We print big moulds and patterns for boatyards and wind-blade repair, and we build our own cells for our depots and for customers' halls. I need a gantry-mounted robot arm with a pellet extruder on its wrist, about 12 a year. It has to cover a mould 4.5 m long and 1.3 m wide, and reach a purge bin 2.4 m to the side of its own swing axis. The flange must take 210 kg, head included, and have the ISO 9409-1-125-6-M10 pattern so we can hang other tools on it. Travel along the mould at 1 m/s, and come back to the same spot within 0.5 mm. The melt runs at 250 °C and up to 200 bar.

The halls give us 6 m of height and a 9.5 by 8 m patch of floor for the frame. Moulds come in on carts, so leave a lane 4.5 m wide between the legs. Floors vary and some are old, so keep the whole machine under 20 t. Supply is 400 V three-phase. Cabinet, chiller and pellet dryer stand on the floor beside it. Nothing may trail across the floor or the work on its way to the head, because we've lost prints that way.

I'd like to build one for about 230,000 euros. Our own shop makes it: heavy fabrication and machining with a small foundry. It can't cut bevel gears or nitride, and the biggest mill travels 1.5 m. The people who install these also service them, so motors and the head should come off without taking the arm down.

# The design

**What has to move, and how far**

The mould is long and narrow, so the arm needs one long travel and can cover the width by itself. A fixed mount won't do: with the head kept square to the mould, the wrist stands 350 mm behind the nozzle, so for one end of the mould it would be √(2.60² + 0.65²) = 2.68 m from J1. That is all its reach, with the nozzle still 1.7 m above the floor. A bridge travelling on two side rails would cover everything, but a 7.6 m crossbeam of 500 by 550 mm box weighs about 1.4 t, on top of the 1.9 t of carriage, arm and payload. I keep the frame still and run a carriage under one beam along the middle.

The arm hangs with its mounting face at 3,690 mm. An upper arm of 1,150 mm and a forearm of 1,200 mm, with the shoulder 350 mm out from J1, put the wrist centre 2.69 m from J1 at the shoulder's upper limit.

**A frame that must not sway**

Two portals stand 4,300 mm apart, their columns 7,100 mm apart across. The drive can push along the track with 4.3 kN continuously. A column of 500 mm square, 12 mm wall and 4.46 m height has a stiffness of 3EI/L³ = 6.4 kN/mm, so four of them give 0.17 mm, and 0.43 mm at the drive's peak of 11 kN. With 300 mm columns even the 4.3 kN would give 0.8 mm, more than the whole positioning allowance.

Concrete in the columns would damp them, but 0.476² × 4.46 m × 2,400 kg/m³ is 2.4 t each. That takes an estimated 17.5 t to 27 t, so they stay hollow.

Everything here is S355 hollow section and plate, sawn, cut and welded, with bolted joints between pieces that a lorry can carry. The portals need no milling, which serves the price; levelling screws under the feet take up the floor. Feet flare more inward than outward and still leave the lane free.

The track beam is a 450 mm box. With 1.9 t in mid-span it sags FL³/48EI = 0.2 mm. With the arm stretched out past the front portal, the beam turns by about 0.2 mrad there, or 0.6 mm at the tool. That repeats, so it can be calibrated.

**Rolling under the beam**

Profiled guides jam unless their seats are straight and parallel to a few hundredths over nearly 7 m; cam rollers on flat bars put up with more. The mill travels 1.5 m, so seats, rails and racks come in 1,156 mm lengths, exactly 92 teeth of module 4. The seats are milled after welding, each with a shoulder that the rail or rack is pushed against. Rails are flat C45 bars, hardened on the running edge and ground. Flat bars and cam rollers also serve the price.

Four blocks carry three rollers each. With the arm out sideways, payload and arm turn the carriage with (617 + 700 kg m) × 9.81 = 12.9 kN m, taking estimated link masses. The rear rollers lie nearer J1 and take two thirds of it across 525 mm; with the weight, and the arm turned partly to the rear, the worst roller sees about 24 kN. The lower rollers are eccentric, so that play can be taken out from outside.

A 24 N m servo, a 10:1 right-angle gearbox and a 20-tooth pinion drive the carriage. Rated at 4.3 kN, they accelerate 1,900 kg at 2.3 m/s², less what the rotor's own inertia takes, and run to 1.25 m/s. An eccentric ring round the gearbox's pilot sets the mesh. A runaway carriage brings ½ × 1,900 × 1.25² = 1.5 kJ, and the drive's peak push adds 11 × 0.08 = 0.9 kJ over the buffer's stroke. Each hydraulic buffer takes 2.8 kJ, which leaves 0.4 kJ for the rotor; its inertia must be checked before release, and a larger buffer drawn if it brings more.

**Holding 210 kg at full stretch**

The payload alone loads J2 with 210 × 9.81 × 2.59 m = 5,340 N m. J2's drive is rated at 5,250 N m, and the links add an estimated 4,600 N m. A reducer and motor for all of it would weigh on the track and cost more. A gas-and-oil balancer between turret and upper arm pushes 24 kN on a 202 mm lever there, or 4,850 N m. About 5,100 N m is left for the drive. The balancer's line passes J2 when the upper arm hangs nearly plumb, where the payload loads J2 with at most 210 × 9.81 × 1.44 m = 2,970 N m.

One motor type serves the track and J1 to J3, a smaller one J4 to J6. With 24 N m, J1 gets 24 × 5 × 45 = 5,400 N m against its reducer's 4,200, and J3 24 × 250 = 6,000 against 4,900. In the wrist, 8 × 1.5 × 110 = 1,320 N m stands against 1,000. All six reducers are bought cycloidal units with their own main bearings.

**Wrist motors behind the elbow**

Three 11 kg motors at the wrist would add 33 × 9.81 × 1.5 m ≈ 490 N m to J2, which has only 150 to spare. They stand behind the elbow and drive through three concentric shafts. The inner one is 16 mm thick and turns at about 2,750 rpm; over the 1.36 m between its end bearings it would whirl near 1,040 rpm, so bronze rings steady it inside the next tube. Mitre gears are bought, as the shop can't cut them. The spur gears are hobbed and case-hardened in house.

**Castings for twelve arms a year**

Base, turret, upper arm, neck and fork are sand-cast ductile iron: curved, hollow housings for which a pattern pays and a die doesn't. The forearm is cast in A356 aluminium, because another 10 kg at 1.5 m would use up J2's margin. Every reducer seat in these castings is a milled bore with a bolt ring, and both seats of the upper arm are milled in one set-up. J1 turns ±185°, so its stop is a rocker that the turret lays over either way, at 186°.

**Melting on the wrist**

A bought 30 mm screw runs in a 42CrMo4 barrel of 59.5 mm. At 200 bar the plain wall sees 20 × (29.75² + 15²)/(29.75² − 15²) = 34 MPa, and the tapped holes for the cut-outs about three times that; hardened and tempered 42CrMo4 yields above 500 MPa at 250 °C. The screw pushes back with 20 × 707 = 14 kN, which a roller thrust bearing takes. Since the shop can't nitride, barrel and flange are welded, hardened through as one and ground true to the bore. A water-cooled aluminium jacket keeps the feed throat cool.

**Nothing on the floor**

Cables, water and pellets climb one column and enter an energy chain beside the beam. Left bare at its foot, they would lie on the floor for nearly half a metre where people step, so a cover of 5 mm steel is welded to the foot plate there. Half the 5.07 m travel plus the bend needs 3.2 m of chain; it has 3.7 m. The bend radius of 200 mm is eight times the 25 mm pellet hose. Cables and water then follow the arm to a plug at the wrist. The pellet hose hangs from the carriage on a spring balancer, so it travels along.

**Putting it up and servicing it**

Portals go up first, then the beam with its rails. Roller blocks are pushed on, the carriage plate is lifted to them, and the end blocks and drive follow. The arm is built aside and bolted on whole. Motors unscrew from outside. The head comes off with four screws and one plug, besides the pellet hose; its adapter plate stays on the flange.

**Check against the brief**

- Height 6 m: met, 5.42 m. Floor 9.5 by 8 m: met, 8.35 by 7.11 m. Lane 4.5 m: met, 5.21 m between levelling pads.
- Mass 20 t: 17.5 t estimated, to be weighed.
- Mould 4.5 by 1.3 m: met, with 5.07 m of travel and 1.5 m across. Purge bin at 2.4 m: met, 2.69 m at the wrist; at 2.4 m the nozzle comes down to 0.9 m above the floor.
- 210 kg: missed at full stretch for most tools. With the load's centre on the flange face J2 has 150 N m to spare, which is used up once the centre lies about 70 mm further out; at 125 mm J2 needs about 5,350 N m against 5,250. A stronger balancer won't do, as it pushes with the load once the upper arm is behind plumb. Before release J2 needs a larger reducer, with its seats and stop drawn again: at 310:1 instead of 265:1 the same motor gives 5,250 × 310/265 = 6,140 N m, which the reducer must bear. Until then heavy tools must work closer in.
- Flange pattern: met, six M10 on 125 mm round an 80 mm bore. 400 V: met, the servos run on it, and the heaters on the 230 V between phase and neutral. Speed 1 m/s: met, 1.25 m/s.
- Return within 0.5 mm: to be tested, with the time that the frame's sway takes to settle.
- 250 °C and 200 bar: designed for, to be tested with the throat's cooling.
- Nothing trailing: met for all that moves with the head. The fixed feed comes in at floor level beside one column's foot, under a steel cover; between there and the cabinet it needs a floor duct, cut to length in the hall, which isn't in the model yet and must be drawn. The hang of the pellet hose is to be tested.
- Motors and head off with the arm in place: missed for J2's motor, met for the rest. A motor takes its brake with it, so the arm must be propped before one of J3 to J6 comes off, and the oil drained before that of J1 or J2 does. With the head off, the balancer's 4,850 N m outweigh the links' 4,600 and push the arm up, so before release J2 needs a lock that holds it both ways. The model still has J2's 265:1 reducer, with its seats and stop, and lacks this lock.
- 230,000 euros: not costed, which must be done before release. Unmilled portals, flat rails, shared motors and one reducer type for J4 and J5 serve it.

Weak spots that stay open: with J5 bent beyond about 100° the barrel can't swing past the forearm, and a level barrel can catch the hanging loop, so the controller must keep it upright, a limit to be set and tested before the first print. J1's stop has no buffer, and at 105°/s the payload alone brings it ½ × 210 × 2.94² × 1.83² = 3.0 kJ. Whether it holds the arm at full speed must still be worked out before release, and a buffer drawn if it doesn't. After a crash at speed the arm must come down and be parted at J1, to renew rocker and block and check the turret's cast rib for cracks.

design.py (build123d, millimetres) builds the pieces and their assembly, and ends with product, the parts list, where each made piece names the folder of its shop programs. Its other words: bodies: what moves as one, the first standing still; joins: how the copies of a body hold; joints: a tree, each at 0 in the pose drawn; stops: copies that meet at the end of a range; loops: pins that close a linkage; couples: gears, screws, belts and cables; followers: pushed along until they touch; cables: drawn only; order: each copy with the way it comes from, and how far; show: about six seconds of the product at work; stands: false if it is held, hung or bolted down; mounted: what a wall, door or bench holds; pushed: stays until it is moved on; yearly: how many are made in a year; spec: the ratings, loads, sizes and flows of such a product; drives: what moves each axis; tools: tool points with their payload; harnesses: wires and cables with their ends, holds and runs, cut to length. Part 1 of 7:

FILE: design.py
"""Six-axis arm with a pellet extruder, hanging from the carriage of an overhead track under two steel portals."""

import functools
import math
from bisect import bisect
from collections import namedtuple
from itertools import accumulate, cycle

from build123d import *


def polar(radius, angle):
    return radius * math.cos(math.radians(angle)), radius * math.sin(math.radians(angle))


def ring(circle_d, count, first=None):
    """Points on a bolt circle; they straddle the x axis unless the first one's angle is given."""
    first = 180 / count if first is None else first
    return [polar(circle_d / 2, first + 360 * k / count) for k in range(count)]


def grid(xs, ys):
    return [(x, y) for x in xs for y in ys]


def corners(x, y):
    return grid((-x, x), (-y, y))


def plumb_wrist(yaw, dip):
    """J4 to J6 that hold the head plumb and square to the track, when the forearm is swung aside and dips by these angles."""
    (ahead, aside), (level, down) = polar(1, yaw), polar(1, dip)
    return map(math.degrees, (-math.atan2(aside, ahead * down), math.acos(ahead * level), math.atan2(aside * level, down)))


# ---------------------------------------------------------------- Standards and fits
PITCH = {3: 0.5, 4: 0.7, 5: 0.8, 6: 1, 8: 1.25, 10: 1.5, 12: 1.75, 14: 1.5, 16: 2, 18: 1, 20: 2.5, 24: 3, 32: 1.5, 35: 1.5, 36: 2}
CLEAR = {3: 3.4, 4: 4.5, 5: 5.5, 6: 6.6, 8: 9, 10: 11, 12: 13.5, 16: 17.5, 20: 22, 24: 26}  # ISO 273, medium
HEAD_D = {3: 5.5, 4: 7, 5: 8.5, 6: 10, 8: 13, 10: 16, 12: 18, 16: 24}  # ISO 4762
SINK_D = {5: 10, 6: 11, 8: 15, 10: 18, 12: 20, 16: 26, 24: 48}  # DIN 974
COUNTERSINK_D = 18  # ISO 10642 M8
HEXAGON = {8: (13, 5.3), 20: (30, 12.5), 24: (36, 15)}  # ISO 4017: across flats, height
PRESS, SLIP, LEAD_IN, CAST_STOCK = 0.03, 0.05, 0.8, 4
EDGE_BREAK = 0.5  # on the open rims of cut plates
KEYED_PLAY = 0.03  # a motor's shaft slides into its hub, so that the motor can be changed
SHRINK, WIDE_SLIP = 0.08, 0.1  # for the cable tube; for the mesh ring and spigots over 300 mm
BEARING_FIT, HOUSING_FIT = {15: 0.01, 25: 0.015, 40: 0.02}, 0.02  # ISO 286: k5 to m6 on shafts, N7 in housings and wheels
DOWEL_SLOT = 2  # the second of two dowels stands in a slot that is so much longer than wide
PIN_FIT, DIAMOND_LAND, DIAMOND_FLANK = {6: 0.015, 10: 0.02}, 1 / 8, 30  # a diamond pin's shank is p6, and its land is in diameters
JOURNAL_PLAY, FLOAT_PLAY, FLOAT_ROOM = 0.04, 0.03, 1.5  # ISO 286: f8 in a bush, G7 round a floating bearing
Key = namedtuple("Key", "width height proud")  # DIN 6885; proud is how far a key stands out of its shaft
NARROW_KEY, FLAT_KEY, SMALL_KEY, LARGE_KEY, KEY_LENGTH = Key(5, 3, 1.1), Key(6, 4, 1.5), Key(8, 7, 3), Key(10, 8, 3), 16
PLUG_M, PLUG_SEAT, GLAND_M = 14, 20, 32  # DIN 908 oil plugs, EN 62444 glands

# ---------------------------------------------------------------- Portals
SPAN, BAY, SOFFIT = 7100, 4300, 4620
COLUMN, CROSSBEAM_DEPTH = 500, 550
TUBE_WALL, LIGHT_WALL, CAP_T = 12, 10, 10
FOOT_Z, FOOT_T, FOOT_IN, FOOT_OUT, FOOT_MARGIN = 50, 40, 930, 610, 120
FLARE_Z, SKIRT_T = 1500, 10
LEVEL_PAD_D, LEVEL_PAD_T = 140, 20
LEVELLERS = grid((55 - FOOT_OUT, FOOT_IN - 55), (55 - FOOT_OUT, FOOT_OUT - 55))
ANCHORS = grid((-420, -30, 350, 740), (55 - FOOT_OUT, FOOT_OUT - 55))
HEAD_PLATE, HEAD_PLATE_T, SEAT_T = 680, 40, 30
HEAD_BOLTS = [(x, y) for y, x in grid((-300, 300), range(-260, 261, 130))]
HEAD_GUSSET, HEAD_GUSSETS, GUSSET_T = (80, 170), (-195, -65, 65, 195), 15
JOINT_PLATE, JOINT_SEAT_T, JOINT_PAD_T = (480, 430), 25, 20
JOINT_BOLTS = [(x, y) for y, x in grid((-183, 183), (-180, 0, 180))]
BRACE, BRACE_RUN = (300, 250), 1290
TIE = (250, 200)
HANGER, HANGER_LENGTH, HANGER_PLATE = (380, 220), 880, (450, 1080)
HANGER_BOLTS = grid((-165, -55, 55, 165), (-497, 497))
HANGER_RIB, HANGER_RIBS = (190, 500), (-155, 0, 155)
HANGER_GUSSET, HANGER_GUSSETS = (210, 200), (-200, 0, 200)
FOOT_TOP = FOOT_Z + FOOT_T
ANCHOR_TOP = FOOT_TOP + 35  # the anchors go on for 210 into the floor
COLUMN_TOP = SOFFIT - SEAT_T - HEAD_PLATE_T
JOINT_T = JOINT_SEAT_T + JOINT_PAD_T
TIE_LENGTH = BAY + COLUMN - 2 * CAP_T
CROSSBEAM_HALF = (SPAN + COLUMN) / 2 - CAP_T  # beams over 6 m are two lengths, butt-welded

# ---------------------------------------------------------------- Track
BEAM, BEAM_HALF, BEAM_FRONT, BEAM_CAP = 450, 3470, -1340, (480, 510)
BEAM_TOP = SOFFIT - HANGER[1] - 2 * SEAT_T
PAD_T, PAD_SEAT, PAD_OUT, RAIL_PAD_IN, RACK_PAD_IN = 25, 20, 240, 130, 90
RAIL_T, RAIL_IN, RAIL_OUT = 35, 145, 275
RAIL_SCREW_X, RAIL_END_SCREW = 218, 22  # close to the rollers, and doubled at the joints
RACK_MODULE, RACK_TEETH, RACK_BACK, RACK_TIP, RACK_SCREW_X = 4, 92, 18, 30, -117
RACK_BACKLASH = 0.015  # in modules, off rack and pinion each; the mesh ring sets the rest
RACK_PITCH = math.pi * RACK_MODULE
RACK_LENGTH = RACK_TEETH * RACK_PITCH
RAIL_LENGTH, RAIL_SCREW_PITCH, RAILS = RACK_LENGTH, RACK_LENGTH / 8, 6
RAIL_FRONT = BEAM_FRONT + BEAM_HALF - RAILS * RAIL_LENGTH / 2
RAIL_TOP = BEAM_TOP - BEAM - PAD_SEAT
END_BLOCK, END_BLOCK_X, END_BLOCK_SCREWS = (110, 100, 80), 190, (30, 80)
CAM, CAM_Y, CAM_Z = (680, 16, 20), -560, 4020
LIMIT_CAM, CAM_PITCH, LIMIT_LEAD = 120, 24, 10  # each trips this far before a buffer touches
TRAY, TRAY_T, TRAY_X, TRAY_FRONT, TRAY_Z = (2300, 290, 100), 2.5, -390, -1500, 4060
TRAY_SCREWS, TRAY_ARM, TRAY_POST_AT = corners(700, 120), (100, 8, 310), (30, -480)
CHAIN_RADIUS, CHAIN_HEIGHT, CHAIN_WIDTH, CHAIN_X, CHAIN_PLATE_T, CROSSBAR = 200, 76, 130, -410, 6, (24, 6)
CHAIN_LINKS = (4, 5, 21)  # in the tray, in the bend and above
CHAIN_PITCH = 2 * CHAIN_RADIUS * math.sin(math.pi / 2 / CHAIN_LINKS[1])
CHAIN_END, CHAIN_END_FOOT, CHAIN_END_SCREWS, CHAIN_BORE = (CHAIN_WIDTH, 40, CHAIN_HEIGHT), (164, 100, 10), corners(73, 36), 55
RUNG, TRUNK_OFF = (40, 4, 130), 28  # the middle of the tied cables lies so far off what holds them
CABLE_BRACKET, CABLE_BRACKET_Z = (430, 540, 170), 4215
TIE_BRIDGE_AT, TIE_BRIDGE, TIE_SLOT = (310, 345), 30, (12, 30)
FRAME_EARTH_AT, LUG_T = (395, 190), 1.5
FEED_COVER, FEED_COVER_T, FEED_COVER_TOP = (480, 140, 280), 5, 290  # it ends 10 above the floor

# ---------------------------------------------------------------- Carriage: x across, y along the track from J1, z up from its underside
J1_Y, BASE_Z = 200, 3690
CARRIAGE_WIDTH, CARRIAGE_FRONT, CARRIAGE_REAR, CARRIAGE_T, CARRIAGE_WINDOW = 830, -710, 440, 59, 400
RAIL_MID = RAIL_TOP - RAIL_T / 2 - BASE_Z - CARRIAGE_T  # above the plate
ROLLER_D, ROLLER_WIDTH, ROLLER_STUD, ROLLER_PITCH, ROLLER_SHANK, ROLLER_THREAD = 62, 29, 24, 1.5, 24.5, 25  # NUKR 62
ROLLER_REACH = ROLLER_SHANK + ROLLER_THREAD
ECCENTRIC_D, ECCENTRIC_LENGTH, ECCENTRICITY, ROLLER_NUT, NUT_SEAT, NUT_POCKET = 28, 22, 1, 19, 28, 54  # NUKRE 62
BLOCK_X, BLOCK_YS, BLOCK_T, BLOCK_HIGH, BLOCK_ENDS = RAIL_OUT + 3, (-625, 325), 80, 200, (-75, 15, 85)
BLOCK_STEP, BLOCK_CHAMFER = RAIL_MID - 15.5, 20
ROLLER_Y, SIDE_ROLLER = -30, (RAIL_OUT + ROLLER_D / 2 - BLOCK_X, 52)
BLOCK_SCREWS, BLOCK_GRIP, STEP_SCREWS = grid((14,), (ROLLER_Y - 26, ROLLER_Y + 26)), 180, grid((67,), (28, 72))
CATCH_T, CATCH_SCREWS = 12, [(20, 18), (50, 60)]
PINION_TEETH, PINION_WIDTH, PINION_BORE = 20, 38, 40
PINION_AT = (RACK_SCREW_X + RACK_TIP + RACK_MODULE * (PINION_TEETH / 2 - 1), -570)
PINION_Z = RAIL_TOP - BASE_Z - 2 - PINION_WIDTH
GEARBOX, GEARBOX_FLANGE, GEARBOX_PILOT, GEARBOX_SCREWS = (170, 190, 200), (250, 200, 18), 100, corners(106, 78)
GEARBOX_DROP, GEARBOX_NOSE, TRACK_RATIO = 112, 140, 10
MESH_RING, MESH_COLLAR, MESH_THROW, MESH_GRIP = 120, (132, 6), 0.6, 16
MESH_AT = (PINION_AT[0], PINION_AT[1] + MESH_THROW)
BUFFER_ARM, BUFFER_X, BUFFER_ARM_SCREWS = (80, 260, 80), 200, grid((0,), (-238, -200, -162))
BUFFER_FRONT, BUFFER_REAR, BUFFER_D, BUFFER_LENGTH, BUFFER_Z = -845, 560, 66, 120, BUFFER_ARM[2] / 2
BUFFER_BODY, BUFFER_FLANGE, BUFFER_STROKE, BUFFER_SCREWS = (50, 135), (76, 76, 10), 80, corners(29, 29)
CHAIN_ARM, CHAIN_ARM_AT, CHAIN_ARM_SCREWS = (400, 120, 25), (-500, -440), grid((115, 175), (-35, 35))
CHAIN_FIXED_Y = J1_Y + CHAIN_ARM_AT[1] + (CHAIN_LINKS[2] - CHAIN_LINKS[0]) * CHAIN_PITCH
MAST, MAST_WALL, MAST_X, LUBRICATOR_X = 60, 5, -600, -660
DRIVER_PLATE, DRIVER_X = (330, 260, 8), -485
DRIVER_Z = TRAY_Z + TRAY_T + 2 * CHAIN_RADIUS - DRIVER_PLATE[2] - BASE_Z
POST, POST_T, POST_AT, POST_SCREWS = (70, 60, 310), 8, (300, -35), grid((48,), (-16, 16))
SWITCH, SWITCH_SCREWS = (70, 60, 52), grid((-22, 22), (0,))  # 3 mm from the cams, 23 mm from the beam
SWITCH_Z = CAM_Z - BASE_Z - CARRIAGE_T
CARRIAGE_POSTS, CARRIAGE_EARTH_AT = [(-250, -680), (-390, -100)], (-370, 50)
GREASER_OFF, GREASER_INLET, LUBRICATOR_OUTLET = 75, (45, 25), (34, 25)
GREASER_AT = (PINION_AT[0], PINION_AT[1] - GREASER_OFF)
HOSE_ARM, HOSE_ARM_AT, HOSE_ARM_SCREWS, UNION_X, UNION_TAIL = (620, 70, 12), (-595, 150), grid((220, 280), (0,)), -270, 40
JIB, JIB_DROP, JIB_REACH = (40, 4, 530), 70, 500
REEL, REEL_NECK, REEL_M, REEL_STUD = (130, 60), (24, 25), 8, 52  # the spring balancer that the pellet hose hangs in

# ---------------------------------------------------------------- Axes of the arm
J2_AT, UPPER_ARM, ELBOW_OFFSET, FOREARM, HAND = (350, 675), 1150, 41, 1200, 240
ARM_AXES = ["J1", "J2", "J3", "J4", "J5", "J6"]
A1, A2, A3 = 25, -123, 108
J2_RANGE, J3_RANGE = (-140, -5), (-120, 155)
A4, A5, A6 = plumb_wrist(A1, -A2 - A3)

# ---------------------------------------------------------------- Motors, reducers and bearings
Servo = namedtuple("Servo", "flange flange_t body length pilot circle screw shaft shaft_length key")
LARGE_SERVO = Servo(190, 15, 170, 290, 180, 215, 12, 32, 58, LARGE_KEY)  # IEC 60072 flange FF215
SMALL_SERVO = Servo(126, 11, 116, 210, 110, 130, 8, 24, 50, SMALL_KEY)  # IEC 60072 flange FF130
PILOT_DEPTH, SOCKET_HEIGHT, POWER_SOCKET, RESOLVER_SOCKET = 5, 20, 70, 24
# A reducer's output is centred by its rim, and clocked by one diamond pin on its bolt circle.
Reducer = namedtuple("Reducer", "flange flange_t body spigot length case_circle case_count case_screw out out_circle out_count out_screw bore pin pin_angle")
J1_REDUCER = Reducer(480, 40, 410, 25, 115, 445, 24, 12, 360, 310, 16, 16, 150, 10, 0)
J2_REDUCER = Reducer(345, 36, 296, 25, 90, 320, 24, 12, 268, 224, 16, 16, 56, 10, 0)
J3_REDUCER = Reducer(325, 30, 278, 20, 64, 302, 24, 10, 250, 186, 16, 12, 44, 10, 0)
WRIST_REDUCER = Reducer(186, 26, 150, 8, 56, 168, 10, 8, 140, 122, 20, 10, 44, 10, 135)
J6_REDUCER = Reducer(160, 16, 124, 8, 42, 143, 12, 6, 108, 96, 20, 6, 26, 6, 135)
RATIO = {"J1": 45, "J2": 265, "J3": 250, "J4": 110, "J5": 110, "J6": 80, "screw": 20}
FACE_O_RING, FACE_GROOVE, SET_SCREW_Z, END_WASHER = 2.5, (3.3, 2), 9, (6.4, 18, 1.6)  # the washer is ISO 7093
RECESS, O_RING = 6, 3  # a reducer's output stands this deep in the next link
OUTPUT_PIN = {10: 24, 6: 20}  # half of its length is in the reducer
Seal = namedtuple("Seal", "shaft outside width")  # DIN 3760
LIP_SEAL, INPUT_SEAL, J5_SEAL, J6_SEAL = Seal(120, 150, 12), Seal(60, 75, 8), Seal(26, 35, 7), Seal(16, 24, 7)
SEALING_CAP = (J6_REDUCER.bore, 6.5, 1.5)  # closes the way by which an anvil backs the input shaft of J6
NOTCH, NOTCH_LENGTH = 6, 20
Bearing = namedtuple("Bearing", "bore outside width")
B6002, B6008, B3202, B71907, B61914, B81208 = (Bearing(15, 32, 9), Bearing(40, 68, 15), Bearing(15, 35, 16),
                                              Bearing(35, 55, 10), Bearing(70, 100, 16), Bearing(40, 68, 19))
B16005, HK2016 = Bearing(25, 47, 8), Bearing(20, 26, 16)
Circlip = namedtuple("Circlip", "groove width t beam")  # DIN 472: the groove's diameter and width, and the ring's section
CIRCLIP, SHAFT_CIRCLIP = Circlip(37, 1.6, 1.5, 3), Circlip(71, 2.65, 2.5, 6)

# ---------------------------------------------------------------- Base: z along J1, from the face that is bolted on
BASE_SQUARE, BASE_FLANGE_T, BASE_RIM_Z, BASE_CONE, BASE_WALL = 830, 32, 260, (730, 620), 13
BASE_BOLTS, BASE_PINS = corners(375, 255) + corners(255, 375), [(-385, 0), (385, 0)]
BASE_PIN = (20, 60)
TURRET_FACE = 265
DECK_Z, DECK_T = TURRET_FACE - J1_REDUCER.length, 24
CABLE_TUBE, J1_FILLER = (LIP_SEAL.shaft, 112, 236), (105, 0)
ROCKER, ROCKER_SWING, ROCKER_PIVOT, ROCKER_SCREW = (100, 30, 20), 35, 30, (16, 25, 12, 18)  # the screw is ISO 7379
ROCKER_BLOCK, ROCKER_BLOCK_BEVEL, ROCKER_X, ROCKER_BLOCK_SCREWS, STOP_RIB = (180, 110, 35), 30, -244, (-64, 64), 24
ROCKER_BOSSES = grid((ROCKER_X - ROCKER_BLOCK[2] / 2,), ROCKER_BLOCK_SCREWS)
PANEL, PANEL_Y, PANEL_Z, PANEL_WINDOW, PANEL_WALL = (330, 84, 50), 385, 84, (280, 56), 8
PANEL_SCREWS, PANEL_CORNER, DATA_SOCKET_X, DATA_SOCKET_M, WATER_COUPLING_X = corners(154, 28), 12, -21, 14, 117
Socket = namedtuple("Socket", "x cutout screws flange hood")
HEAVY_SOCKET = Socket(-96, (82, 35, 6), corners(51.5, 16), 113, 93)  # housing size 16 B
TOOL_SOCKET = Socket(44, (60, 35, 6), corners(41.5, 16), 93, 73)  # housing size 10 B
BASE_POSTS = grid((-60, 60), (235,))

# ---------------------------------------------------------------- Turret: x forward, y along J1, z along J2 toward the upper arm
TURRET_D, TURRET_DECK, CHAMBER_TOP = 610, 368, 336
SHOULDER_D, J2_FACE, J2_MOTOR_FACE, MOTOR_POCKET_D = 380, 100, 45, 268
# Rows of a cast body: place along it, its two edges across, its two edges in height, fullness, parting.
CHEEK_ROWS = [(290, -280, -112, -140, 160, 2.5, 0), (350, -308, -112, -132, 158, 2.5, 0), (410, -342, -118, -104, 144, 2.8, 0),
              (470, -388, -130, -66, 116, 3, 0), (550, -462, -160, -30, 86, 3.5, 0), (640, -505, -195, -18, 78, 3.5, 0)]
CHEEK_ROOM_ROWS = [(362, -292, -132, -108, 136, 2.5, 0), (410, -320, -136, -82, 124, 2.8, 0), (470, -356, -150, -42, 94, 3, 0),
                   (505, -366, -168, -22, 60, 3, 0)]
CORE_HOLE_AT, CORE_PRINT = (232, 425), [(0, -190), (76, -190), (88, 0), (0, 0)]
HORN_TOP = 590
HORN_ROWS = [(325, 175, 240, -70, 130, 3, 0), (420, 205, 262, -55, 140, 3, 0), (520, 238, 294, -45, 150, 4, 0),
             (HORN_TOP + 9, 243, 297, -45, 150, 4, 0)]
HORN_CLAMP_Z = 52
SIDE_PAD, SIDE_PAD_AT, SIDE_PAD_Z, SIDE_PAD_SCREWS = (130, 40), (-100, 296), 325, grid((-145, -100, -55), (296,))
J1_MODULE, J1_PINION_TEETH, J1_GEAR_TEETH, J1_GEAR_Y, J1_GEAR_WIDTH = 2.5, 22, 110, 308, 22
J1_GEAR_BORE, J1_GEAR_SCREWS, J1_PINION_LENGTH = 136, ring(158, 6), 55
J1_PINION_HUB = J1_PINION_LENGTH - J1_GEAR_WIDTH - 2
J1_CENTRES = J1_MODULE * (J1_PINION_TEETH + J1_GEAR_TEETH) / 2
J1_PAD, J1_PLUG_AT, TURRET_POST_AT, SHAFT_HOLE = (100, -262, 74), (48, 74), (48, -78), 70
J2_PLUGS = ring(236, 2)  # filler and drain
SIDE_PLATE, SIDE_PLATE_AT, RESOLVER_BOX_Y, SIDE_CLAMP_Y = (180, 320, 10), (-115, 432), 334, 502

# ---------------------------------------------------------------- Balancer
BALANCER_PIVOT, BALANCER_EAR, BALANCER_FACE = (-270, 540), polar(210, 100), 240
EYE_D, EYE_WIDTH, PIN_D, PIN_SEAT, PIN_COLLAR, PIN_WASHER = 64, 38, 35, 10, (60, 6), (48, 10)
PIN_FACE = BALANCER_FACE - PIN_COLLAR[1]
CYLINDER_D, CYLINDER_ENDS, PISTON_D, ROD_D, ROD_LENGTH = 110, (45, 375), 40, 32, 362
ACCUMULATOR_D, ACCUMULATOR_ENDS, ACCUMULATOR_OFFSET = 120, (60, 330), 124

# ---------------------------------------------------------------- Upper arm: x from J2 to J3, z along them
ARM_FACE, ARM_PARTING, ARM_BACK = J2_FACE + J2_REDUCER.length, 225, 350
ARM_WALL, HUB_FLOOR, HUB_RELIEF = 19, 30, 70
ARM_ROWS = [(x, -half, half, low, high, (full, 3), ARM_PARTING) for x, half, low, high, full in
            [(0, 164, 194, 338, 3.6), (120, 156, 192, 342, 3.6), (300, 130, 188, 342, 3.4), (520, 112, 186, 340, 3),
             (760, 98, 186, 338, 3), (930, 102, 190, 340, 3.2), (1060, 124, 192, 340, 3.4), (1150, 134, 194, 336, 3.4)]]
Hub = namedtuple("Hub", "x d cover opening reducer")
SHOULDER_HUB, ELBOW_HUB = Hub(0, 350, 304, 258, J2_REDUCER), Hub(UPPER_ARM, 296, 258, 214, J3_REDUCER)
COVER_T, ARM_CLAMPS, ARM_CLAMP_Y = 4, (215, 700), 6
STOP_RADIUS, STOP_FACE, STOP_POST, STOP_SLEEVE = 210, 178, (40, 38), 60
STOP_SECTOR_T, STOP_HORN, OVERRUN = 15, (225, 6, 30), 3  # a horn's reach, and its angles at tip and root
STOP_POSTS = grid((STOP_RADIUS, UPPER_ARM - STOP_RADIUS), (0,))

# ---------------------------------------------------------------- Forearm: x along J4 from below J3, z along J3
J3_FACE, J3_MOTOR_FACE, FOREARM_REAR, J4_FACE = ARM_FACE - J3_REDUCER.length, -150, -200, 932
ELBOW_D, NOSE_D = 346, 190
J3_COVER_D, J4_COVER_D, SEAL_COVER_T = 184, 120, 10
J3_FLOOR, J4_FLOOR = J3_FACE - J3_REDUCER.spigot - 2, J4_FACE - WRIST_REDUCER.spigot - 2
FOREARM_WALL, J3_MOTOR_WALL, BULKHEAD = 15, 34, (-128, -104)
SHAFT_BEARING_X = BULKHEAD[0] + 6
FOREARM_ROWS = [(FOREARM_REAR - 9, -150, 150, -156, 120, 4, 0), (-110, -140, 160, -142, 120, 4, 0), (30, -124, 166, -126, 118, 3.5, 0),
                (250, -114, 124, -112, 112, 2.6, 0), (450, -110, 110, -108, 108, 2.3, 0), (700, -100, 100, -100, 100, 2.1, 0),
                (910, -89, 89, -89, 89, 2, 0)]
Pad = namedtuple("Pad", "x top length width")
DRESS_PAD, WRIST_PAD = Pad(270, 150, 110, 70), Pad(840, 112, 90, 60)
MOTOR_PLATE, MOTOR_PLATE_T, MOTOR_PLATE_SHIFT = (304, 284, 66), 20, -18
MOTOR_PLATE_SCREWS, MOTOR_PLATE_PINS = [(0, 102)] + grid((-131, 131), (-42,)) + grid((-88, 88), (-128,)), grid((-122, 122), (-84,))
MOTOR_PLATE_PIN = (8, 24)
WRIST_MODULE, WRIST_PINION_TEETH, WRIST_WHEEL_TEETH, WRIST_GEAR_WIDTH = 2, 36, 54, 20
WRIST_CENTRES = WRIST_MODULE * (WRIST_PINION_TEETH + WRIST_WHEEL_TEETH) / 2
WRIST_MOTOR_FACE = FOREARM_REAR - MOTOR_PLATE_T
# The three shafts run one inside the other, on rings that keep them from whirling. At the rear, the middle one runs in a ball bearing
# in the wheel of the outer one, and steadies the inner one with a bush.
# Both ends are stepped down to d, the front one for the length nose. Gear is where the rear spur pair lies, motor where its motor
# stands, rings how far these are from the rear end
Shaft = namedtuple("Shaft", "d body bore rear front nose gear motor bush rings key")
J4_SHAFT = Shaft(40, 41, 29, -144, J4_FACE - 18, 34, -154, 30, None, (), FLAT_KEY)
J5_SHAFT = Shaft(25, 26, 17.8, -176, FOREARM - 170, 40, -176, 150, Bearing(16, 18, 15), (570,), FLAT_KEY)
J6_SHAFT = Shaft(15, 16, 0, -209, FOREARM - 14, 33, -198, 270, None, (470, 910), NARROW_KEY)
STEADY_WIDTH, STEADY_PLAY, SHAFT_LEAD, PULLER_HOLES, J4_HUB_D, J5_HUB_D = 15, 0.25, (0.03, 1.5), ring(72, 2), 48, 31
WHEEL_RECESS, NOSE_FIT = J4_SHAFT.rear - J4_SHAFT.gear, {15: 0.01, 25: 0.02, 40: 0.02}  # ISO 286, m6
REAR_SHOULDER = {J4_SHAFT: SHAFT_BEARING_X + B6008.width, J5_SHAFT: J4_SHAFT.gear + B16005.width, J6_SHAFT: J6_SHAFT.gear + WRIST_GEAR_WIDTH}

# ---------------------------------------------------------------- Wrist: from its centre, x forward, z along J5
NECK_FACE = J4_FACE + WRIST_REDUCER.length - FOREARM
NECK_REAR = NECK_FACE - RECESS
NECK_D, NECK_FLANGE_T, NECK_FLAT, NECK_HUB_D, NECK_HALF = 154, 26, (46, -100), 192, 50
NECK_SCREWS = [polar(WRIST_REDUCER.out_circle / 2, side + off) for side in (90, 270) for off in (-27, -9, 9, 27)]
SLEEVE_D, SLEEVE_LENGTH, SLEEVE_FLANGE, SLEEVE_SCREWS = 70, 150, (96, 10), ring(83, 4)
Mitre = namedtuple("Mitre", "teeth tip toe heel back")  # toe, heel and back lie so far from the apex along the axis
LARGE_MITRE, SMALL_MITRE = Mitre(22, 69, 25, 33, 38), Mitre(21, 44.5, 14, 21, 24)
CASE_FACE, CASE_T, CASE_FLOOR, CASE_COVER_T = 53, 62, 27, 8
TRANSFER_TEETH, IDLER_TEETH, TRANSFER_WIDTH, TRANSFER_HUB = 26, 38, 18, 12
IDLER_X = WRIST_MODULE * (TRANSFER_TEETH + IDLER_TEETH) / 2
LAY_X, LAY_BORE, IDLER_SEAT = 2 * IDLER_X, 46, (12, 16)
IDLER_WIDTH, IDLER_SHOULDER, NEEDLE_Z = 22, 2, 30
NEEDLE_TOP = NEEDLE_Z + HK2016.width
CASE_OUTLINE = [(0, 0, 80), (148, -38, 16), (148, 38, 16)]
CASE_SCREWS, CASE_COVER_SCREWS = grid((111, 147), (-36, 36)), [(-66, 0), (-30, 60), (-30, -60), (45, 58), (45, -58)]
FORK_FACE = -NECK_HALF - WRIST_REDUCER.length
FORK_CHEEK_D, FORK_BACK, FORK_THROAT, FORK_RING, J6_FACE = 162, -138, 99, (168, 167), 186
FORK_ROWS = [(10, -128, -70, -70, 70, 4, 0), (60, -134, 20, -62, 62, 4, 0), (102, -134, 80, -45, 45, 4.5, 0),
             (140, -124, 80, -62, 62, 3.6, 0), (170, -102, 76, -76, 76, 2.3, 0), (J6_FACE + 8, -88, 76, -76, 76, 2.1, 0)]
FORK_SEAT = 16  # metal under the heads of the cheek's screws
FORK_SCREWS = ring(WRIST_REDUCER.out_circle, WRIST_REDUCER.out_count)[::2]
FLANGE_D, FLANGE_T, FLANGE_BORE, FLANGE_SCREWS, FLANGE_PIN = 160, 22, 80, ring(125, 6), polar(62.5, 0)  # ISO 9409-1-125-6-M10
FLANGE_WEB = HAND - J6_FACE - J6_REDUCER.length

# ---------------------------------------------------------------- Conduit clamps and boxes
CLAMP, CLAMP_SCREWS, DRESS_BORE, HARNESS_BORE = (170, 36, 40), grid((-73, 73), (0,)), (-28, 55), (38, 45)
DRESS_PLATE_T, DRESS_CLAMP_AT, DRESS_CLAMP_ANGLE, DRESS_POSTS = 8, (520, 165), 70, [(320, -125), (185, -125)]
DRESS_PLATE = [(-145, 165), (60, 165), (175, 420), (235, 605), (160, 635), (-145, 375)]
WRIST_STRAP, WRIST_CLAMP_X, END_CLAMP, END_CLAMP_SCREWS = (200, 110, 8), 975, (104, 36, 40), grid((-42, 42), (0,))
TOOL_COUPLING, END_CLAMP_GAP = (-40, 52), 1  # the screws draw the halves on to the coupling across this gap
COUPLING_THREAD, HEAD_PLUG, PLUG_TURN = (48, 16, 1.5), (60, 52), -45
PLUG_ELBOW, PLUG_ELBOW_AT, PLUG_ELBOW_ANGLE = (44, 40), (45, 0, 28), 45
PLUG_OUTLET = Pos(*PLUG_ELBOW_AT) * Rot(0, 90 + PLUG_ELBOW_ANGLE, 0)
BOX, BOX_WALL, BOX_FLOOR, BOX_LID_T, BOX_GLAND_Z = (180, 120, 76), 8, 6, 4, 52
BOX_CORNER, BOX_INSIDE_CORNER, BOX_SCREWS, BOX_LID_SCREWS = 8, 22, corners(42, 18), corners(82, 52)
BOARD, BOARD_SCREWS, BOARD_SPACER = (140, 88, 1.6), corners(64, 38), 10
BOARD_SOCKETS = {"J1": (-40, 24), "J2": (-40, -24), "J3": (42, 13), "J4": (42, -13), "J5": (22, 28), "J6": (22, -28), "J7": (24, 0)}
TIE_POST, GLAND_BORES = (13, 80), (16, 13)

# ---------------------------------------------------------------- Head: z up the barrel from the height of J6, x away from the flange
HUB, BRACKET_T = (150, 150, 190), 15
ADAPTER, BRACKET_SCREWS, RING_PROUD = (200, 200, 20), corners(86, 55), 10
HUB_PIN, HUB_PINS = (12, 28), grid((-58, 58), (0,))
BRACKET_OUTLINE = [(-100, -125), (100, -125), (100, 90), (190, 160), (190, 350), (70, 350), (70, 165), (-100, 165)]
HUB_SCREWS, HEAD_BOX_AT, HEAD_POST_AT = corners(58, 78), (130, 255), (-80, 145)
PLANETARY, PLANETARY_PILOT, PLANETARY_SCREWS, PLANETARY_FLANGE_T = 120, 80, corners(42, 62), 12
SCREW_D, SCREW_ROOT, SCREW_SHANK, FLIGHT_WIDTH = 30, 21, 25, 4
DRIVE_SLEEVE, SLEEVE_COLLAR, HUB_BORE = (-55, 80), 15, 52
BARREL_D, BARREL_END, BARREL_FLANGE, BARREL_SCREWS = 59.5, -860, (136, 18), ring(108, 4)  # ground from 60 mm tube
JACKET_D, JACKET_ENDS, FEED_Z, CHUTE = 110, (-335, -180), -285, (38, 2)
WATER_XS, WATER_Y, WATER_DEPTH, WATER_PLUG_X, WATER_HOSE, WATER_MAIN, WATER_ELBOW = (-13, 9), -39, 128, 26, 6, 10, (20, 16)
SHIELD_WALL, SHIELD_ENDS, SHIELD_SCREW_Z, LEAD_HOLE = 1.5, (-850, -315), -325, ((0, 41), 16)
Heater = namedtuple("Heater", "bore d length cap")  # cap is where the lead cap starts and ends
HEATER, HEATER_ZS, CUT_OUT_ZS = Heater(BARREL_D, 70, 110, (50, 80)), (-575, -705, -835), (-585, -715, -845)
NOZZLE_D, NOZZLE_LENGTH, NOZZLE_M, NOZZLE_THREAD, NOZZLE_BORE, NOZZLE_FLATS = 54, 104, 36, 20, 6, 50
MELT_WAY, NOZZLE_NOSE, NOZZLE_SEAT, NOZZLE_GAP, FLATS_LENGTH = (16, 66), 33.5, 26, 1, 30
NOZZLE_Z = BARREL_END - NOZZLE_GAP
NOZZLE_HEATER, NOZZLE_HEATER_Z = Heater(NOZZLE_D, 62, 30, (5, 25)), NOZZLE_Z - 63
SHELF, SHELF_T, SHELF_Z, SHELF_SCREWS = (215, 150, 70), 6, -80, grid((-50, 50), (-35,))
CHAMBER_X, CHAMBER_D, CHAMBER_WALL, CHAMBER_LENGTH, FUNNEL_HEIGHT, LID_HEIGHT = 190, 108, 2, 300, 60, 24
HOSE_D, HOSE_BORE, HOSE_ELBOW, VENT_D = 25, 16, (42, 40, 30), 2.5
HOSE_SIDE, LEVEL_Z, LEVEL_M, LEVEL_BOSS, LEVEL_SENSOR = 230, -90, 18, (25, 4, 14), (-26, 44)
STRIP_WAYS, STRIP_PITCH = 24, 3.5


# ================================================================ Features
ON_FLOOR = (Align.CENTER, Align.CENTER, Align.MIN)
CUT = Mode.SUBTRACT


def at_x(x, y=0, z=0):
    """A plane across x; points on it are (y, z)."""
    return Plane((x, y, z), (0, 1, 0), (1, 0, 0))


def at_y(y, z=0, x=0):
    """A plane across y; points on it are (z, x)."""
    return Plane((x, y, z), (0, 0, 1), (0, 1, 0))


def at_z(z, x=0, y=0):
    return Plane((x, y, z), (1, 0, 0), (0, 0, 1))


def radial(angle, radius, z):
    """A plane on the side of an upright round piece."""
    return Plane((*polar(radius, angle), z), (0, 0, 1), (*polar(1, angle), 0))


def turn(profile, plane=Plane.XY, mode=Mode.ADD):
    """Revolves corners (diameter, height) about the plane's normal; a third number chamfers its corner."""
    points, outline = [Vector(p[0] / 2, p[1]) for p in profile], []
    for k, (point, given) in enumerate(zip(points, profile)):
        beside = (points[k - 1], points[(k + 1) % len(points)])
        outline += [point + (other - point).normalized() * given[2] for other in beside] if len(given) > 2 else [point]
    with BuildSketch(Plane(plane.origin, plane.x_dir, -plane.y_dir)) as half:
        Polygon(*outline, align=None)
    return revolve(half.sketch, Axis(plane.origin, plane.z_dir), mode=mode)


def rod(d, start, end, plane=Plane.XY, mode=Mode.ADD):
    return turn([(0, start), (d, start), (d, end), (0, end)], plane, mode)


def sink(plane, points, profile):
    tool = turn(profile, mode=Mode.PRIVATE)
    add([plane * Pos(*point) * tool for point in points], mode=CUT)


def drill(plane, points, d, depth):
    """Plain holes. Here and below, a positive depth goes against the plane's normal and a negative one along it."""
    sink(plane, points, [(0, 0), (d, 0), (d, -depth), (0, -depth)])


def tap(plane, points, m, depth, fine=None):
    """Blind threads, with the tap drill two pitches deeper."""
    way, pitch = -math.copysign(1, depth), fine or PITCH[m]
    core, floor = m - pitch, abs(depth) + 2 * pitch
    sink(plane, points, [(0, 0), (m, 0), (m, -depth), (core, -depth), (core, way * floor), (0, way * (floor + 0.3 * core))])


def ream(plane, points, d, depth):
    """Blind holes for dowels, with the drill 1 deeper."""
    way, pilot = -math.copysign(1, depth), d - 0.2
    sink(plane, points, [(0, 0), (d, 0), (d, -depth), (pilot, -depth), (pilot, way - depth), (0, way * (1 + 0.3 * pilot) - depth)])


def hole_and_slot(plane, points, d, depth):
    """For two dowels in line along x; the slot takes up the error of their distance."""
    drill(plane, points[:1], d, depth)
    with BuildSketch(plane) as slot:
        with Locations(points[1]):
            SlotCenterToCenter(DOWEL_SLOT, d)
    extrude(slot.sketch, -depth, dir=plane.z_dir, mode=CUT)


def oil_port(plane, depth):
    """A spot face and thread for a plug, and the drilled way below it."""
    core = PLUG_M - PITCH[PLUG_M]
    turn([(0, 8), (PLUG_SEAT, 8), (PLUG_SEAT, 0), (PLUG_M, 0), (PLUG_M, -12), (core, -12), (core, -depth), (0, -depth - 0.3 * core)], plane, CUT)


def counterbore(plane, points, m, depth):
    """Holes for cap screws whose heads lie 1 below the face."""
    drill(plane, points, CLEAR[m], depth)
    drill(plane, points, SINK_D[m], math.copysign(m + 1, depth))


def seat(plane, d, depth, points=((0, 0),)):
    """A bore that centres something, with its lead-in."""
    sink(plane, points, [(0, 0), (d + 2 * LEAD_IN, 0), (d, -math.copysign(LEAD_IN, depth)), (d, -depth), (0, -depth)])


def slab(plane, size, height, radius=0, mode=Mode.ADD):
    with BuildSketch(plane) as outline:
        RectangleRounded(*size[:2], radius) if radius else Rectangle(*size[:2])
    return extrude(outline.sketch, height, dir=plane.z_dir, mode=mode)


def break_edges(plate):
    """Chamfers the outline of a flat plate on both faces."""
    faces = plate.faces().sort_by(Axis.Z)
    chamfer(faces.first.outer_wire().edges() + faces.last.outer_wire().edges(), EDGE_BREAK)


def belt(circles, plane=Plane.XY, grow=0):
    """The outline of a belt laid anticlockwise round circles (x, y, radius)."""
    discs, spans = [(Vector(x, y), r + grow) for x, y, r in circles], []
    for (a, ra), (b, rb) in zip(discs, discs[1:] + discs[:1]):
        spans.append(math.degrees(math.atan2((b - a).Y, (b - a).X) - math.acos((ra - rb) / (b - a).length)))
    with BuildSketch(plane) as outline:
        with BuildLine():
            for k, (centre, r) in enumerate(discs):
                CenterArc(centre, r, spans[k - 1], (spans[k] - spans[k - 1]) % 360)
                ahead, ahead_r = discs[(k + 1) % len(discs)]
                Line(centre + polar(r, spans[k]), ahead + polar(ahead_r, spans[k]))
        make_face()
    return outline.sketch


def box_section(size, wall, plane=Plane.XY):
    """A hollow section to EN 10219."""
    with BuildSketch(plane) as outline:
        RectangleRounded(*size, 2 * wall)
        RectangleRounded(size[0] - 2 * wall, size[1] - 2 * wall, wall, mode=CUT)
    return outline.sketch


def angle_section(legs, t, plane):
    """A strip bent through a right angle, its outer corner at the origin and its inner radius 1.5 t."""
    with BuildSketch(plane) as outline:
        Polygon((0, 0), (legs[0], 0), (legs[0], t), (t, t), (t, legs[1]), (0, legs[1]), align=None)
        fillet(outline.vertices().sort_by_distance((t, t))[0], 1.5 * t)
        fillet(outline.vertices().sort_by_distance((0, 0))[0], 2.5 * t)
    return outline.sketch


PRESSURE_ANGLE, BACKLASH = math.radians(20), 0.06  # backlash in modules


def spur(module, teeth, plane, backlash):
    """The outline of an involute wheel, with a tooth on the x axis."""
    pitch_r = module * teeth / 2
    base, root, tip = pitch_r * math.cos(PRESSURE_ANGLE), pitch_r - 1.25 * module, pitch_r + module

    def half(r):
        roll = math.acos(min(base / r, 1))
        return math.degrees((math.pi / 2 - backlash) / teeth + math.tan(PRESSURE_ANGLE) - PRESSURE_ANGLE - math.tan(roll) + roll)

    def on_fillet(middle, side, up, out):
        return polar(root + up * (foot - root), middle + side * (half(foot) + math.degrees(out * (foot - root) / root)))

    foot = root + module / 2
    edges, radii = [], (max(base, foot), pitch_r, tip)
    for middle in (360 * k / teeth for k in range(teeth)):
        for side in (-1, 1):
            edges.append(Edge.make_three_point_arc(*[polar(r, middle + side * half(r)) for r in radii]))
            edges.append(Edge.make_three_point_arc(*[on_fillet(middle, side, *at) for at in ((1, 0), (0.3, 0.25), (0, 0.6))]))
            if base > foot:
                edges.append(Edge.make_line(*[polar(r, middle + side * half(r)) for r in (foot, base)]))
        edges.append(Edge.make_three_point_arc(*[polar(tip, middle + side * half(tip)) for side in (-1, 0, 1)]))
        edges.append(Edge.make_line(on_fillet(middle, 1, 0, 0.6), on_fillet(middle + 360 / teeth, -1, 0, 0.6)))
    return plane * Face(Wire(edges))


def cut_teeth(module, teeth, start, width, backlash=BACKLASH):
    extrude(spur(module, teeth, at_z(start), backlash), width, dir=(0, 0, 1))


def keyed_bore(d, key, start, end, lead=0.5):
    """A bore with its keyway toward +x."""
    turn([(0, start), (d + 2 * lead, start), (d, start + lead), (d, end - lead), (d + 2 * lead, end), (0, end)], mode=CUT)
    reach = d / 2 + key.proud + 0.3
    slab(at_z(start, reach / 2), (reach, key.width), end - start, mode=CUT)


def housing(bearing):
    return round(bearing.outside - HOUSING_FIT, 3)


def key_on(d, key, middle, length, mode=Mode.ADD):
    """A round-ended key on the +x side of a shaft, or its seat."""
    with BuildSketch(at_x(d / 2 + key.proud - key.height, 0, middle)) as outline:
        SlotOverall(length, key.width, rotation=90)
    extrude(outline.sketch, key.height, dir=(1, 0, 0), mode=mode)


def motor_seat(plane, servo, way, depth):
    """Pilot bore and four threads for a servo's flange."""
    seat(plane, servo.pilot, way * PILOT_DEPTH)
    tap(plane, ring(servo.circle, 4), servo.screw, way * depth)


def case_holes(reducer):
    return ring(reducer.case_circle, reducer.case_count)


def output_pin(reducer, hand=1):
    return polar(reducer.out_circle / 2, hand * reducer.pin_angle)


def output_holes(reducer):
    return [at for at in ring(reducer.out_circle, reducer.out_count) if math.dist(at, output_pin(reducer)) > 1]


def notch_at(plane, radius, angle, way=1):
    """The inner end of a zero notch in a face that looks that way along the plane's normal."""
    return Plane(plane.location * Plane((*polar(radius, angle), 0), (*polar(1, angle), 0), (0, 0, way)).location)


# The two notches of an axis are in line, and take a 6 mm gauge, at its mastering angle: J2 at -90, J3 at 90, the others at 0
ZERO_NOTCHES = {
    "Base": [notch_at(at_z(BASE_RIM_Z), BASE_CONE[1] / 2 - BASE_WALL - 2, 180)],
    "Turret": [notch_at(at_y(TURRET_FACE), TURRET_D / 2 - 16, 270, -1), notch_at(at_z(J2_FACE, *J2_AT), J2_REDUCER.flange / 2 - 3, 135)],
    "Upper arm": [notch_at(at_z(ARM_FACE - RECESS, hub.x), hub.d / 2 - 17, 45, -1) for hub in (SHOULDER_HUB, ELBOW_HUB)],
    "Forearm": [notch_at(at_z(J3_FACE, 0, ELBOW_OFFSET), J3_REDUCER.flange / 2 - 3, 135), notch_at(at_x(J4_FACE), WRIST_REDUCER.flange / 2 - 3, 108)],
    "Wrist neck": [notch_at(at_x(NECK_REAR), WRIST_REDUCER.out / 2 - 1, 108, -1), notch_at(at_z(-NECK_HALF), WRIST_REDUCER.flange / 2 - 3, 108, -1)],
    "Wrist fork": [notch_at(at_z(FORK_FACE + RECESS), WRIST_REDUCER.out / 2 - 1, 108), notch_at(at_x(J6_FACE), J6_REDUCER.flange / 2 - 3, 120)],
    "Tool flange": [notch_at(at_z(0), FLANGE_D / 2 - 3, 120)],
}


def zero_notches(piece):
    for plane in ZERO_NOTCHES[piece]:
        with BuildSketch(plane) as notch:
            SlotCenterPoint((NOTCH_LENGTH / 2, 0), (0, 0), NOTCH)
        extrude(notch.sketch, NOTCH, dir=-plane.z_dir, mode=CUT)


def reducer_seat(plane, reducer, way, depth):
    """Spigot bore and ring of threads for a reducer's case."""
    seat(plane, reducer.body, way * (reducer.spigot + 2))
    tap(plane, case_holes(reducer), reducer.case_screw, way * depth)


def draft_off(plane, size, pull):
    """Cuts off what stands beyond the plane, leaving a roof of 1.5 degrees whose ridge lies on the parting."""
    fall = size / 2 * math.tan(math.radians(1.5))
    across = Vector(pull).cross(plane.z_dir)
    with BuildSketch(Plane(plane.origin, pull, across)) as outline:
        Polygon((-size / 2, -fall), (0, 0), (size / 2, -fall), (size / 2, 30), (-size / 2, 30), align=None)
    extrude(outline.sketch, size / 2, both=True, mode=CUT)

# ================================================================ Cast bodies
def cast_section(x, y0, y1, z0, z1, fullness, parting, slope):
    """The outline across x: y0 to y1 wide at the parting, z0 to z1 high; both halves lean in by the draft."""
    y, half, edges = (y0 + y1) / 2, (y1 - y0) / 2, []
    for high, power in zip((z1 - parting, z0 - parting), fullness):
        lean = min(slope * abs(high), 0.6 * half)
        turns = [k * math.pi / 400 for k in range(401)]
        rise = [abs(math.sin(t)) ** (2 / power) if 0 < k < 400 else 0 for k, t in enumerate(turns)]
        fine = [Vector(x, y + (half - lean * r) * math.copysign(abs(math.cos(t)) ** (2 / power), math.cos(t)), parting + high * r)
                for t, r in zip(turns, rise)]
        run = [0, *accumulate((b - a).length for a, b in zip(fine, fine[1:]))]
        spots = [(bisect(run, s) - 1, s) for s in (run[-1] * k / 12 for k in range(1, 12))]
        points = [fine[0], *(fine[i] + (fine[i + 1] - fine[i]) * ((s - run[i]) / (run[i + 1] - run[i])) for i, s in spots), fine[-1]]
        ways = [Vector(0, -lean, way * high).normalized() * (run[-1] / 12) for way in (1, -1)]
        edges.append(Edge.make_spline(points, ways, parameters=list(range(13)), scale=False))
    return Wire(edges)


def even_rows(rows, count):
    """Rows at even steps, on curves that pass through the given ones without overshooting them."""
    steps = [b[0] - a[0] for a, b in zip(rows, rows[1:])]
    rates = [[(v - u) / h for u, v in zip(a, b)] for a, b, h in zip(rows, rows[1:], steps)]
    slopes = [rates[0], *([2 * p * q / (p + q) if p * q > 0 else 0 for p, q in zip(a, b)] for a, b in zip(rates, rates[1:])), rates[-1]]
    for i in range(count):
        x = rows[0][0] + i * sum(steps) / (count - 1)
        k = min(bisect([row[0] for row in rows], x), len(steps)) - 1
        t, h = (x - rows[k][0]) / steps[k], steps[k]
        yield [(1 + 2 * t) * (1 - t) ** 2 * a + t * (1 - t) ** 2 * h * p + t * t * (3 - 2 * t) * b + t * t * (t - 1) * h * q
               for a, b, p, q in zip(rows[k], rows[k + 1], slopes[k], slopes[k + 1])]


def cast_body(rows, wall=0, plane=Plane.XY):
    """A smooth solid along the plane's x through the rows; with a wall, the room inside it."""
    rows = [(x, y0 + wall, y1 - wall, z0 + wall, z1 - wall, *(full if isinstance(full, tuple) else (full, full)), parting)
            for x, y0, y1, z0, z1, full, parting in rows]
    slope = math.tan(math.radians(2))
    return Solid.make_loft([plane * cast_section(*row[:5], row[5:7], row[7], slope) for row in even_rows(rows, 2 * len(rows) + 2)])


# ================================================================ Portals
def make_levelling_pad():
    with BuildPart() as pad:
        Cylinder(LEVEL_PAD_D / 2, LEVEL_PAD_T, align=ON_FLOOR)
    return pad.part


def make_foot_plate():
    with BuildPart() as plate:
        with BuildSketch():
            with Locations(((FOOT_IN - FOOT_OUT) / 2, 0)):
                RectangleRounded(FOOT_IN + FOOT_OUT, 2 * FOOT_OUT, 30)
            with Locations((0, 0), (COLUMN, 0)):
                Circle(100, mode=CUT)  # vents of column and skirt
        extrude(amount=FOOT_T)
        break_edges(plate)
        drill(at_z(FOOT_T), ANCHORS, CLEAR[24], FOOT_T)
        drill(at_z(FOOT_T), LEVELLERS, 24, FOOT_T)
    return plate.part


def make_column():
    with BuildPart() as column:
        extrude(box_section((COLUMN, COLUMN), TUBE_WALL), COLUMN_TOP - FOOT_TOP)
    return column.part


SKIRT_IN, SKIRT_OUT, SKIRT_RISE = FOOT_IN - FOOT_MARGIN, FOOT_OUT - FOOT_MARGIN, FLARE_Z - FOOT_TOP


def skirt_outline(left, right, reach):
    """A face of the flared foot, laid flat; its lower edge lies reach from the column's middle."""
    slant = math.hypot(SKIRT_RISE, reach - COLUMN / 2)
    with BuildSketch() as outline:
        Polygon((-left, 0), (right, 0), (COLUMN / 2, slant), (-COLUMN / 2, slant), align=None)
    return outline.sketch


def make_side_skirt():
    with BuildPart() as skirt:
        extrude(skirt_outline(SKIRT_OUT, SKIRT_IN, SKIRT_OUT), SKIRT_T)
    return skirt.part


def make_inner_skirt():
    with BuildPart() as skirt:
        extrude(skirt_outline(SKIRT_OUT, SKIRT_OUT, SKIRT_IN), SKIRT_T)
    return skirt.part


def make_outer_skirt():
    with BuildPart() as skirt:
        extrude(skirt_outline(SKIRT_OUT, SKIRT_OUT, SKIRT_OUT), SKIRT_T)
    return skirt.part


def make_head_plate():
    with BuildPart() as plate:
        with BuildSketch():
            RectangleRounded(HEAD_PLATE, HEAD_PLATE, 20)
        extrude(amount=HEAD_PLATE_T)
        break_edges(plate)
        drill(at_z(HEAD_PLATE_T), HEAD_BOLTS, CLEAR[24], HEAD_PLATE_T)
    return plate.part


def gusset_outline(out, along):
    """A triangle with blunt toes, its square corner at the origin."""
    with BuildSketch() as outline:
        Polygon((0, 0), (out, 0), (out, GUSSET_T), (GUSSET_T, along), (0, along), align=None)
    return outline.sketch


def make_head_gusset():
    with BuildPart() as gusset:
        extrude(gusset_outline(*HEAD_GUSSET), GUSSET_T)
    return gusset.part


def make_hanger_rib():
    with BuildPart() as rib:
        extrude(gusset_outline(*HANGER_RIB), GUSSET_T)
    return rib.part


def make_hanger_gusset():
    with BuildPart() as gusset:
        extrude(gusset_outline(*HANGER_GUSSET), GUSSET_T)
    return gusset.part


def make_crossbeam_half():
    with BuildPart() as beam:
        extrude(box_section((COLUMN, CROSSBEAM_DEPTH), TUBE_WALL), CROSSBEAM_HALF)
    return beam.part


def cap_outline(size, radius):
    """A plate that closes a hollow section, with its vent."""
    with BuildSketch() as outline:
        RectangleRounded(*size, radius)
        with Locations((0, 30 - size[1] / 2)):
            Circle(CAP_T / 2, mode=CUT)
    return outline.sketch


def make_crossbeam_cap():
    with BuildPart() as cap:
        extrude(cap_outline((COLUMN, CROSSBEAM_DEPTH), 2 * TUBE_WALL), CAP_T)
    return cap.part


def make_crossbeam_seat():
    with BuildPart() as plate:
        with BuildSketch():
            RectangleRounded(HEAD_PLATE, HEAD_PLATE, 20)
        extrude(amount=SEAT_T)
        break_edges(plate)
        drill(at_z(SEAT_T), HEAD_BOLTS, 24, SEAT_T)
    return plate.part


def make_joint_seat():
    with BuildPart() as plate:
        with BuildSketch():
            RectangleRounded(*JOINT_PLATE, 15)
        extrude(amount=JOINT_SEAT_T)
        drill(at_z(JOINT_SEAT_T), JOINT_BOLTS, 20, JOINT_SEAT_T)
    return plate.part


def make_joint_pad():
    with BuildPart() as plate:
        with BuildSketch():
            RectangleRounded(*JOINT_PLATE, 15)
            with Locations(*JOINT_BOLTS, (0, 0)):  # the middle hole is a vent
                Circle(CLEAR[20] / 2, mode=CUT)
        extrude(amount=JOINT_PAD_T)
    return plate.part


BRACE_LENGTH = BRACE_RUN * math.sqrt(2)


def make_knee_brace():
    with BuildPart() as brace:
        extrude(box_section(BRACE, LIGHT_WALL), BRACE_LENGTH, both=True)
        for end in (-1, 1):
            split(bisect_by=Plane((0, 0, end * BRACE_LENGTH / 2), z_dir=(0, 1, end)), keep=Keep.BOTTOM)
    return brace.part


def make_tie():
    with BuildPart() as tie:
        extrude(box_section(TIE, LIGHT_WALL), TIE_LENGTH)
    return tie.part


def make_tie_cap():
    with BuildPart() as cap:
        extrude(cap_outline(TIE, 2 * LIGHT_WALL), CAP_T)
    return cap.part


def make_hanger():
    with BuildPart() as hanger:
        extrude(box_section(HANGER, TUBE_WALL), HANGER_LENGTH)
    return hanger.part


def make_hanger_cap():
    with BuildPart() as cap:
        extrude(cap_outline(HANGER, 2 * TUBE_WALL), CAP_T)
    return cap.part


def make_hanger_plate():
    with BuildPart() as plate:
        with BuildSketch():
            RectangleRounded(*HANGER_PLATE, 20)
        extrude(amount=SEAT_T)
        break_edges(plate)
        drill(at_z(SEAT_T), HANGER_BOLTS, CLEAR[24], SEAT_T)
    return plate.part


def make_cable_bracket():
    """Leads the fixed cables round the head of the column."""
    out, up, width = CABLE_BRACKET
    with BuildPart() as bracket:
        with BuildSketch() as outline:
            Polygon((0, 0), (out, 0), (out, up), (out - width, up), (out - width, width), (0, width), align=None)
            fillet(outline.vertices().filter_by_position(Axis.X, 1, out), 20)
            with Locations(TIE_BRIDGE_AT), GridLocations(TIE_BRIDGE + TIE_SLOT[0], 0, 2, 1):
                RectangleRounded(*TIE_SLOT, 4, mode=CUT)
            with Locations(FRAME_EARTH_AT):
                Circle(8 / 2, mode=CUT)
        extrude(amount=CAP_T)
    return bracket.part


def make_cable_rung():
    """A short tube, welded on flat; a cable tie goes through it."""
    side, wall, length = RUNG
    with BuildPart() as rung:
        extrude(box_section((side, side), wall, at_x(0, 0, side / 2)), length / 2, both=True)
    return rung.part


def make_feed_cover():
    """A folded hood over the fixed cables and hoses, where they come in at floor level; z = 0 is its top, and its legs point along z."""
    length, width, height = FEED_COVER
    with BuildPart() as cover:
        extrude(angle_section((width / 2, height), FEED_COVER_T, at_x(0, -width / 2)), length / 2, both=True)
        mirror(about=Plane.XZ)
        chamfer(cover.edges().group_by(Axis.X)[-1], EDGE_BREAK)
    return cover.part


# ================================================================ Track
def make_track_beam_half():
    with BuildPart() as beam:
        extrude(box_section((BEAM, BEAM), TUBE_WALL), BEAM_HALF)
    return beam.part


def make_beam_cap():
    with BuildPart() as cap:
        with BuildSketch():
            RectangleRounded(*BEAM_CAP, 8)
            with Locations((0, BEAM_CAP[1] / 2 - 30)):
                Circle(CAP_T / 2, mode=CUT)  # vent
        extrude(amount=CAP_T)
        break_edges(cap)
    return cap.part


def make_beam_seat():
    with BuildPart() as plate:
        with BuildSketch():
            RectangleRounded(*HANGER_PLATE, 20)
        extrude(amount=SEAT_T)
        break_edges(plate)
        drill(at_z(SEAT_T), HANGER_BOLTS, 24, SEAT_T)
    return plate.part


def screw_row(x, ends=()):
    """The screws of a rail or rack; x is their distance from the piece's own x axis."""
    return grid([*((k + 0.5) * RAIL_SCREW_PITCH for k in range(round(RAIL_LENGTH / RAIL_SCREW_PITCH))), *ends], (x,))


def rail_screws():
    return screw_row(RAIL_SCREW_X, (RAIL_END_SCREW, RAIL_LENGTH - RAIL_END_SCREW))


def pad_rib(inner):
    return RAIL_PAD_IN if inner == RAIL_PAD_IN else RACK_BACK - RACK_SCREW_X, RAIL_IN


def track_pad(inner, screws):
    """Its seats are milled in line after welding; rail and rack are pushed against the rib that is left between them."""
    with BuildPart() as pad:
        for (low, high), t in (((inner, PAD_OUT), PAD_SEAT), (pad_rib(inner), PAD_T)):
            with Locations((0, low)):
                Box(RAIL_LENGTH, high - low, t, align=Align.MIN)  # in lengths within the mill's travel
        drill(at_z(PAD_SEAT), screws, 12, PAD_SEAT)
    return pad.part


def make_rail_pad():
    return track_pad(RAIL_PAD_IN, rail_screws())


def make_rack_pad():
    return track_pad(RACK_PAD_IN, rail_screws() + screw_row(-RACK_SCREW_X))


def make_rail():
    """A flat guideway; the rollers run on three faces of its +y edge. Either end takes an end block."""
    with BuildPart() as rail:
        with Locations((0, RAIL_IN)):
            Box(RAIL_LENGTH, RAIL_OUT - RAIL_IN, RAIL_T, align=Align.MIN)
        counterbore(at_z(RAIL_T), rail_screws(), 12, RAIL_T)
        ends = [*END_BLOCK_SCREWS, *(RAIL_LENGTH - x for x in END_BLOCK_SCREWS)]
        drill(at_z(RAIL_T), grid(ends, (END_BLOCK_X,)), 16, RAIL_T)
    return rail.part


def make_rack():
    """Each end lies in the middle of a gap, so that lengths butt together in pitch."""
    depth, slope = 1.25 * RACK_MODULE, math.tan(PRESSURE_ANGLE)
    half = RACK_PITCH / 4 + RACK_BACKLASH * RACK_MODULE / 2
    with BuildPart() as rack:
        with BuildSketch():
            with Locations((0, -RACK_BACK)):
                Rectangle(RACK_LENGTH, RACK_BACK + RACK_TIP, align=Align.MIN)
            with Locations(*[(k * RACK_PITCH, RACK_TIP - RACK_MODULE) for k in range(RACK_TEETH + 1)]):
                Polygon((depth * slope - half, -depth), (half - depth * slope, -depth), (half + depth * slope, depth),
                        (-half - depth * slope, depth), align=None, mode=CUT)
        extrude(amount=RAIL_T)
        counterbore(at_z(RAIL_T), screw_row(0), 12, RAIL_T)
    return rack.part
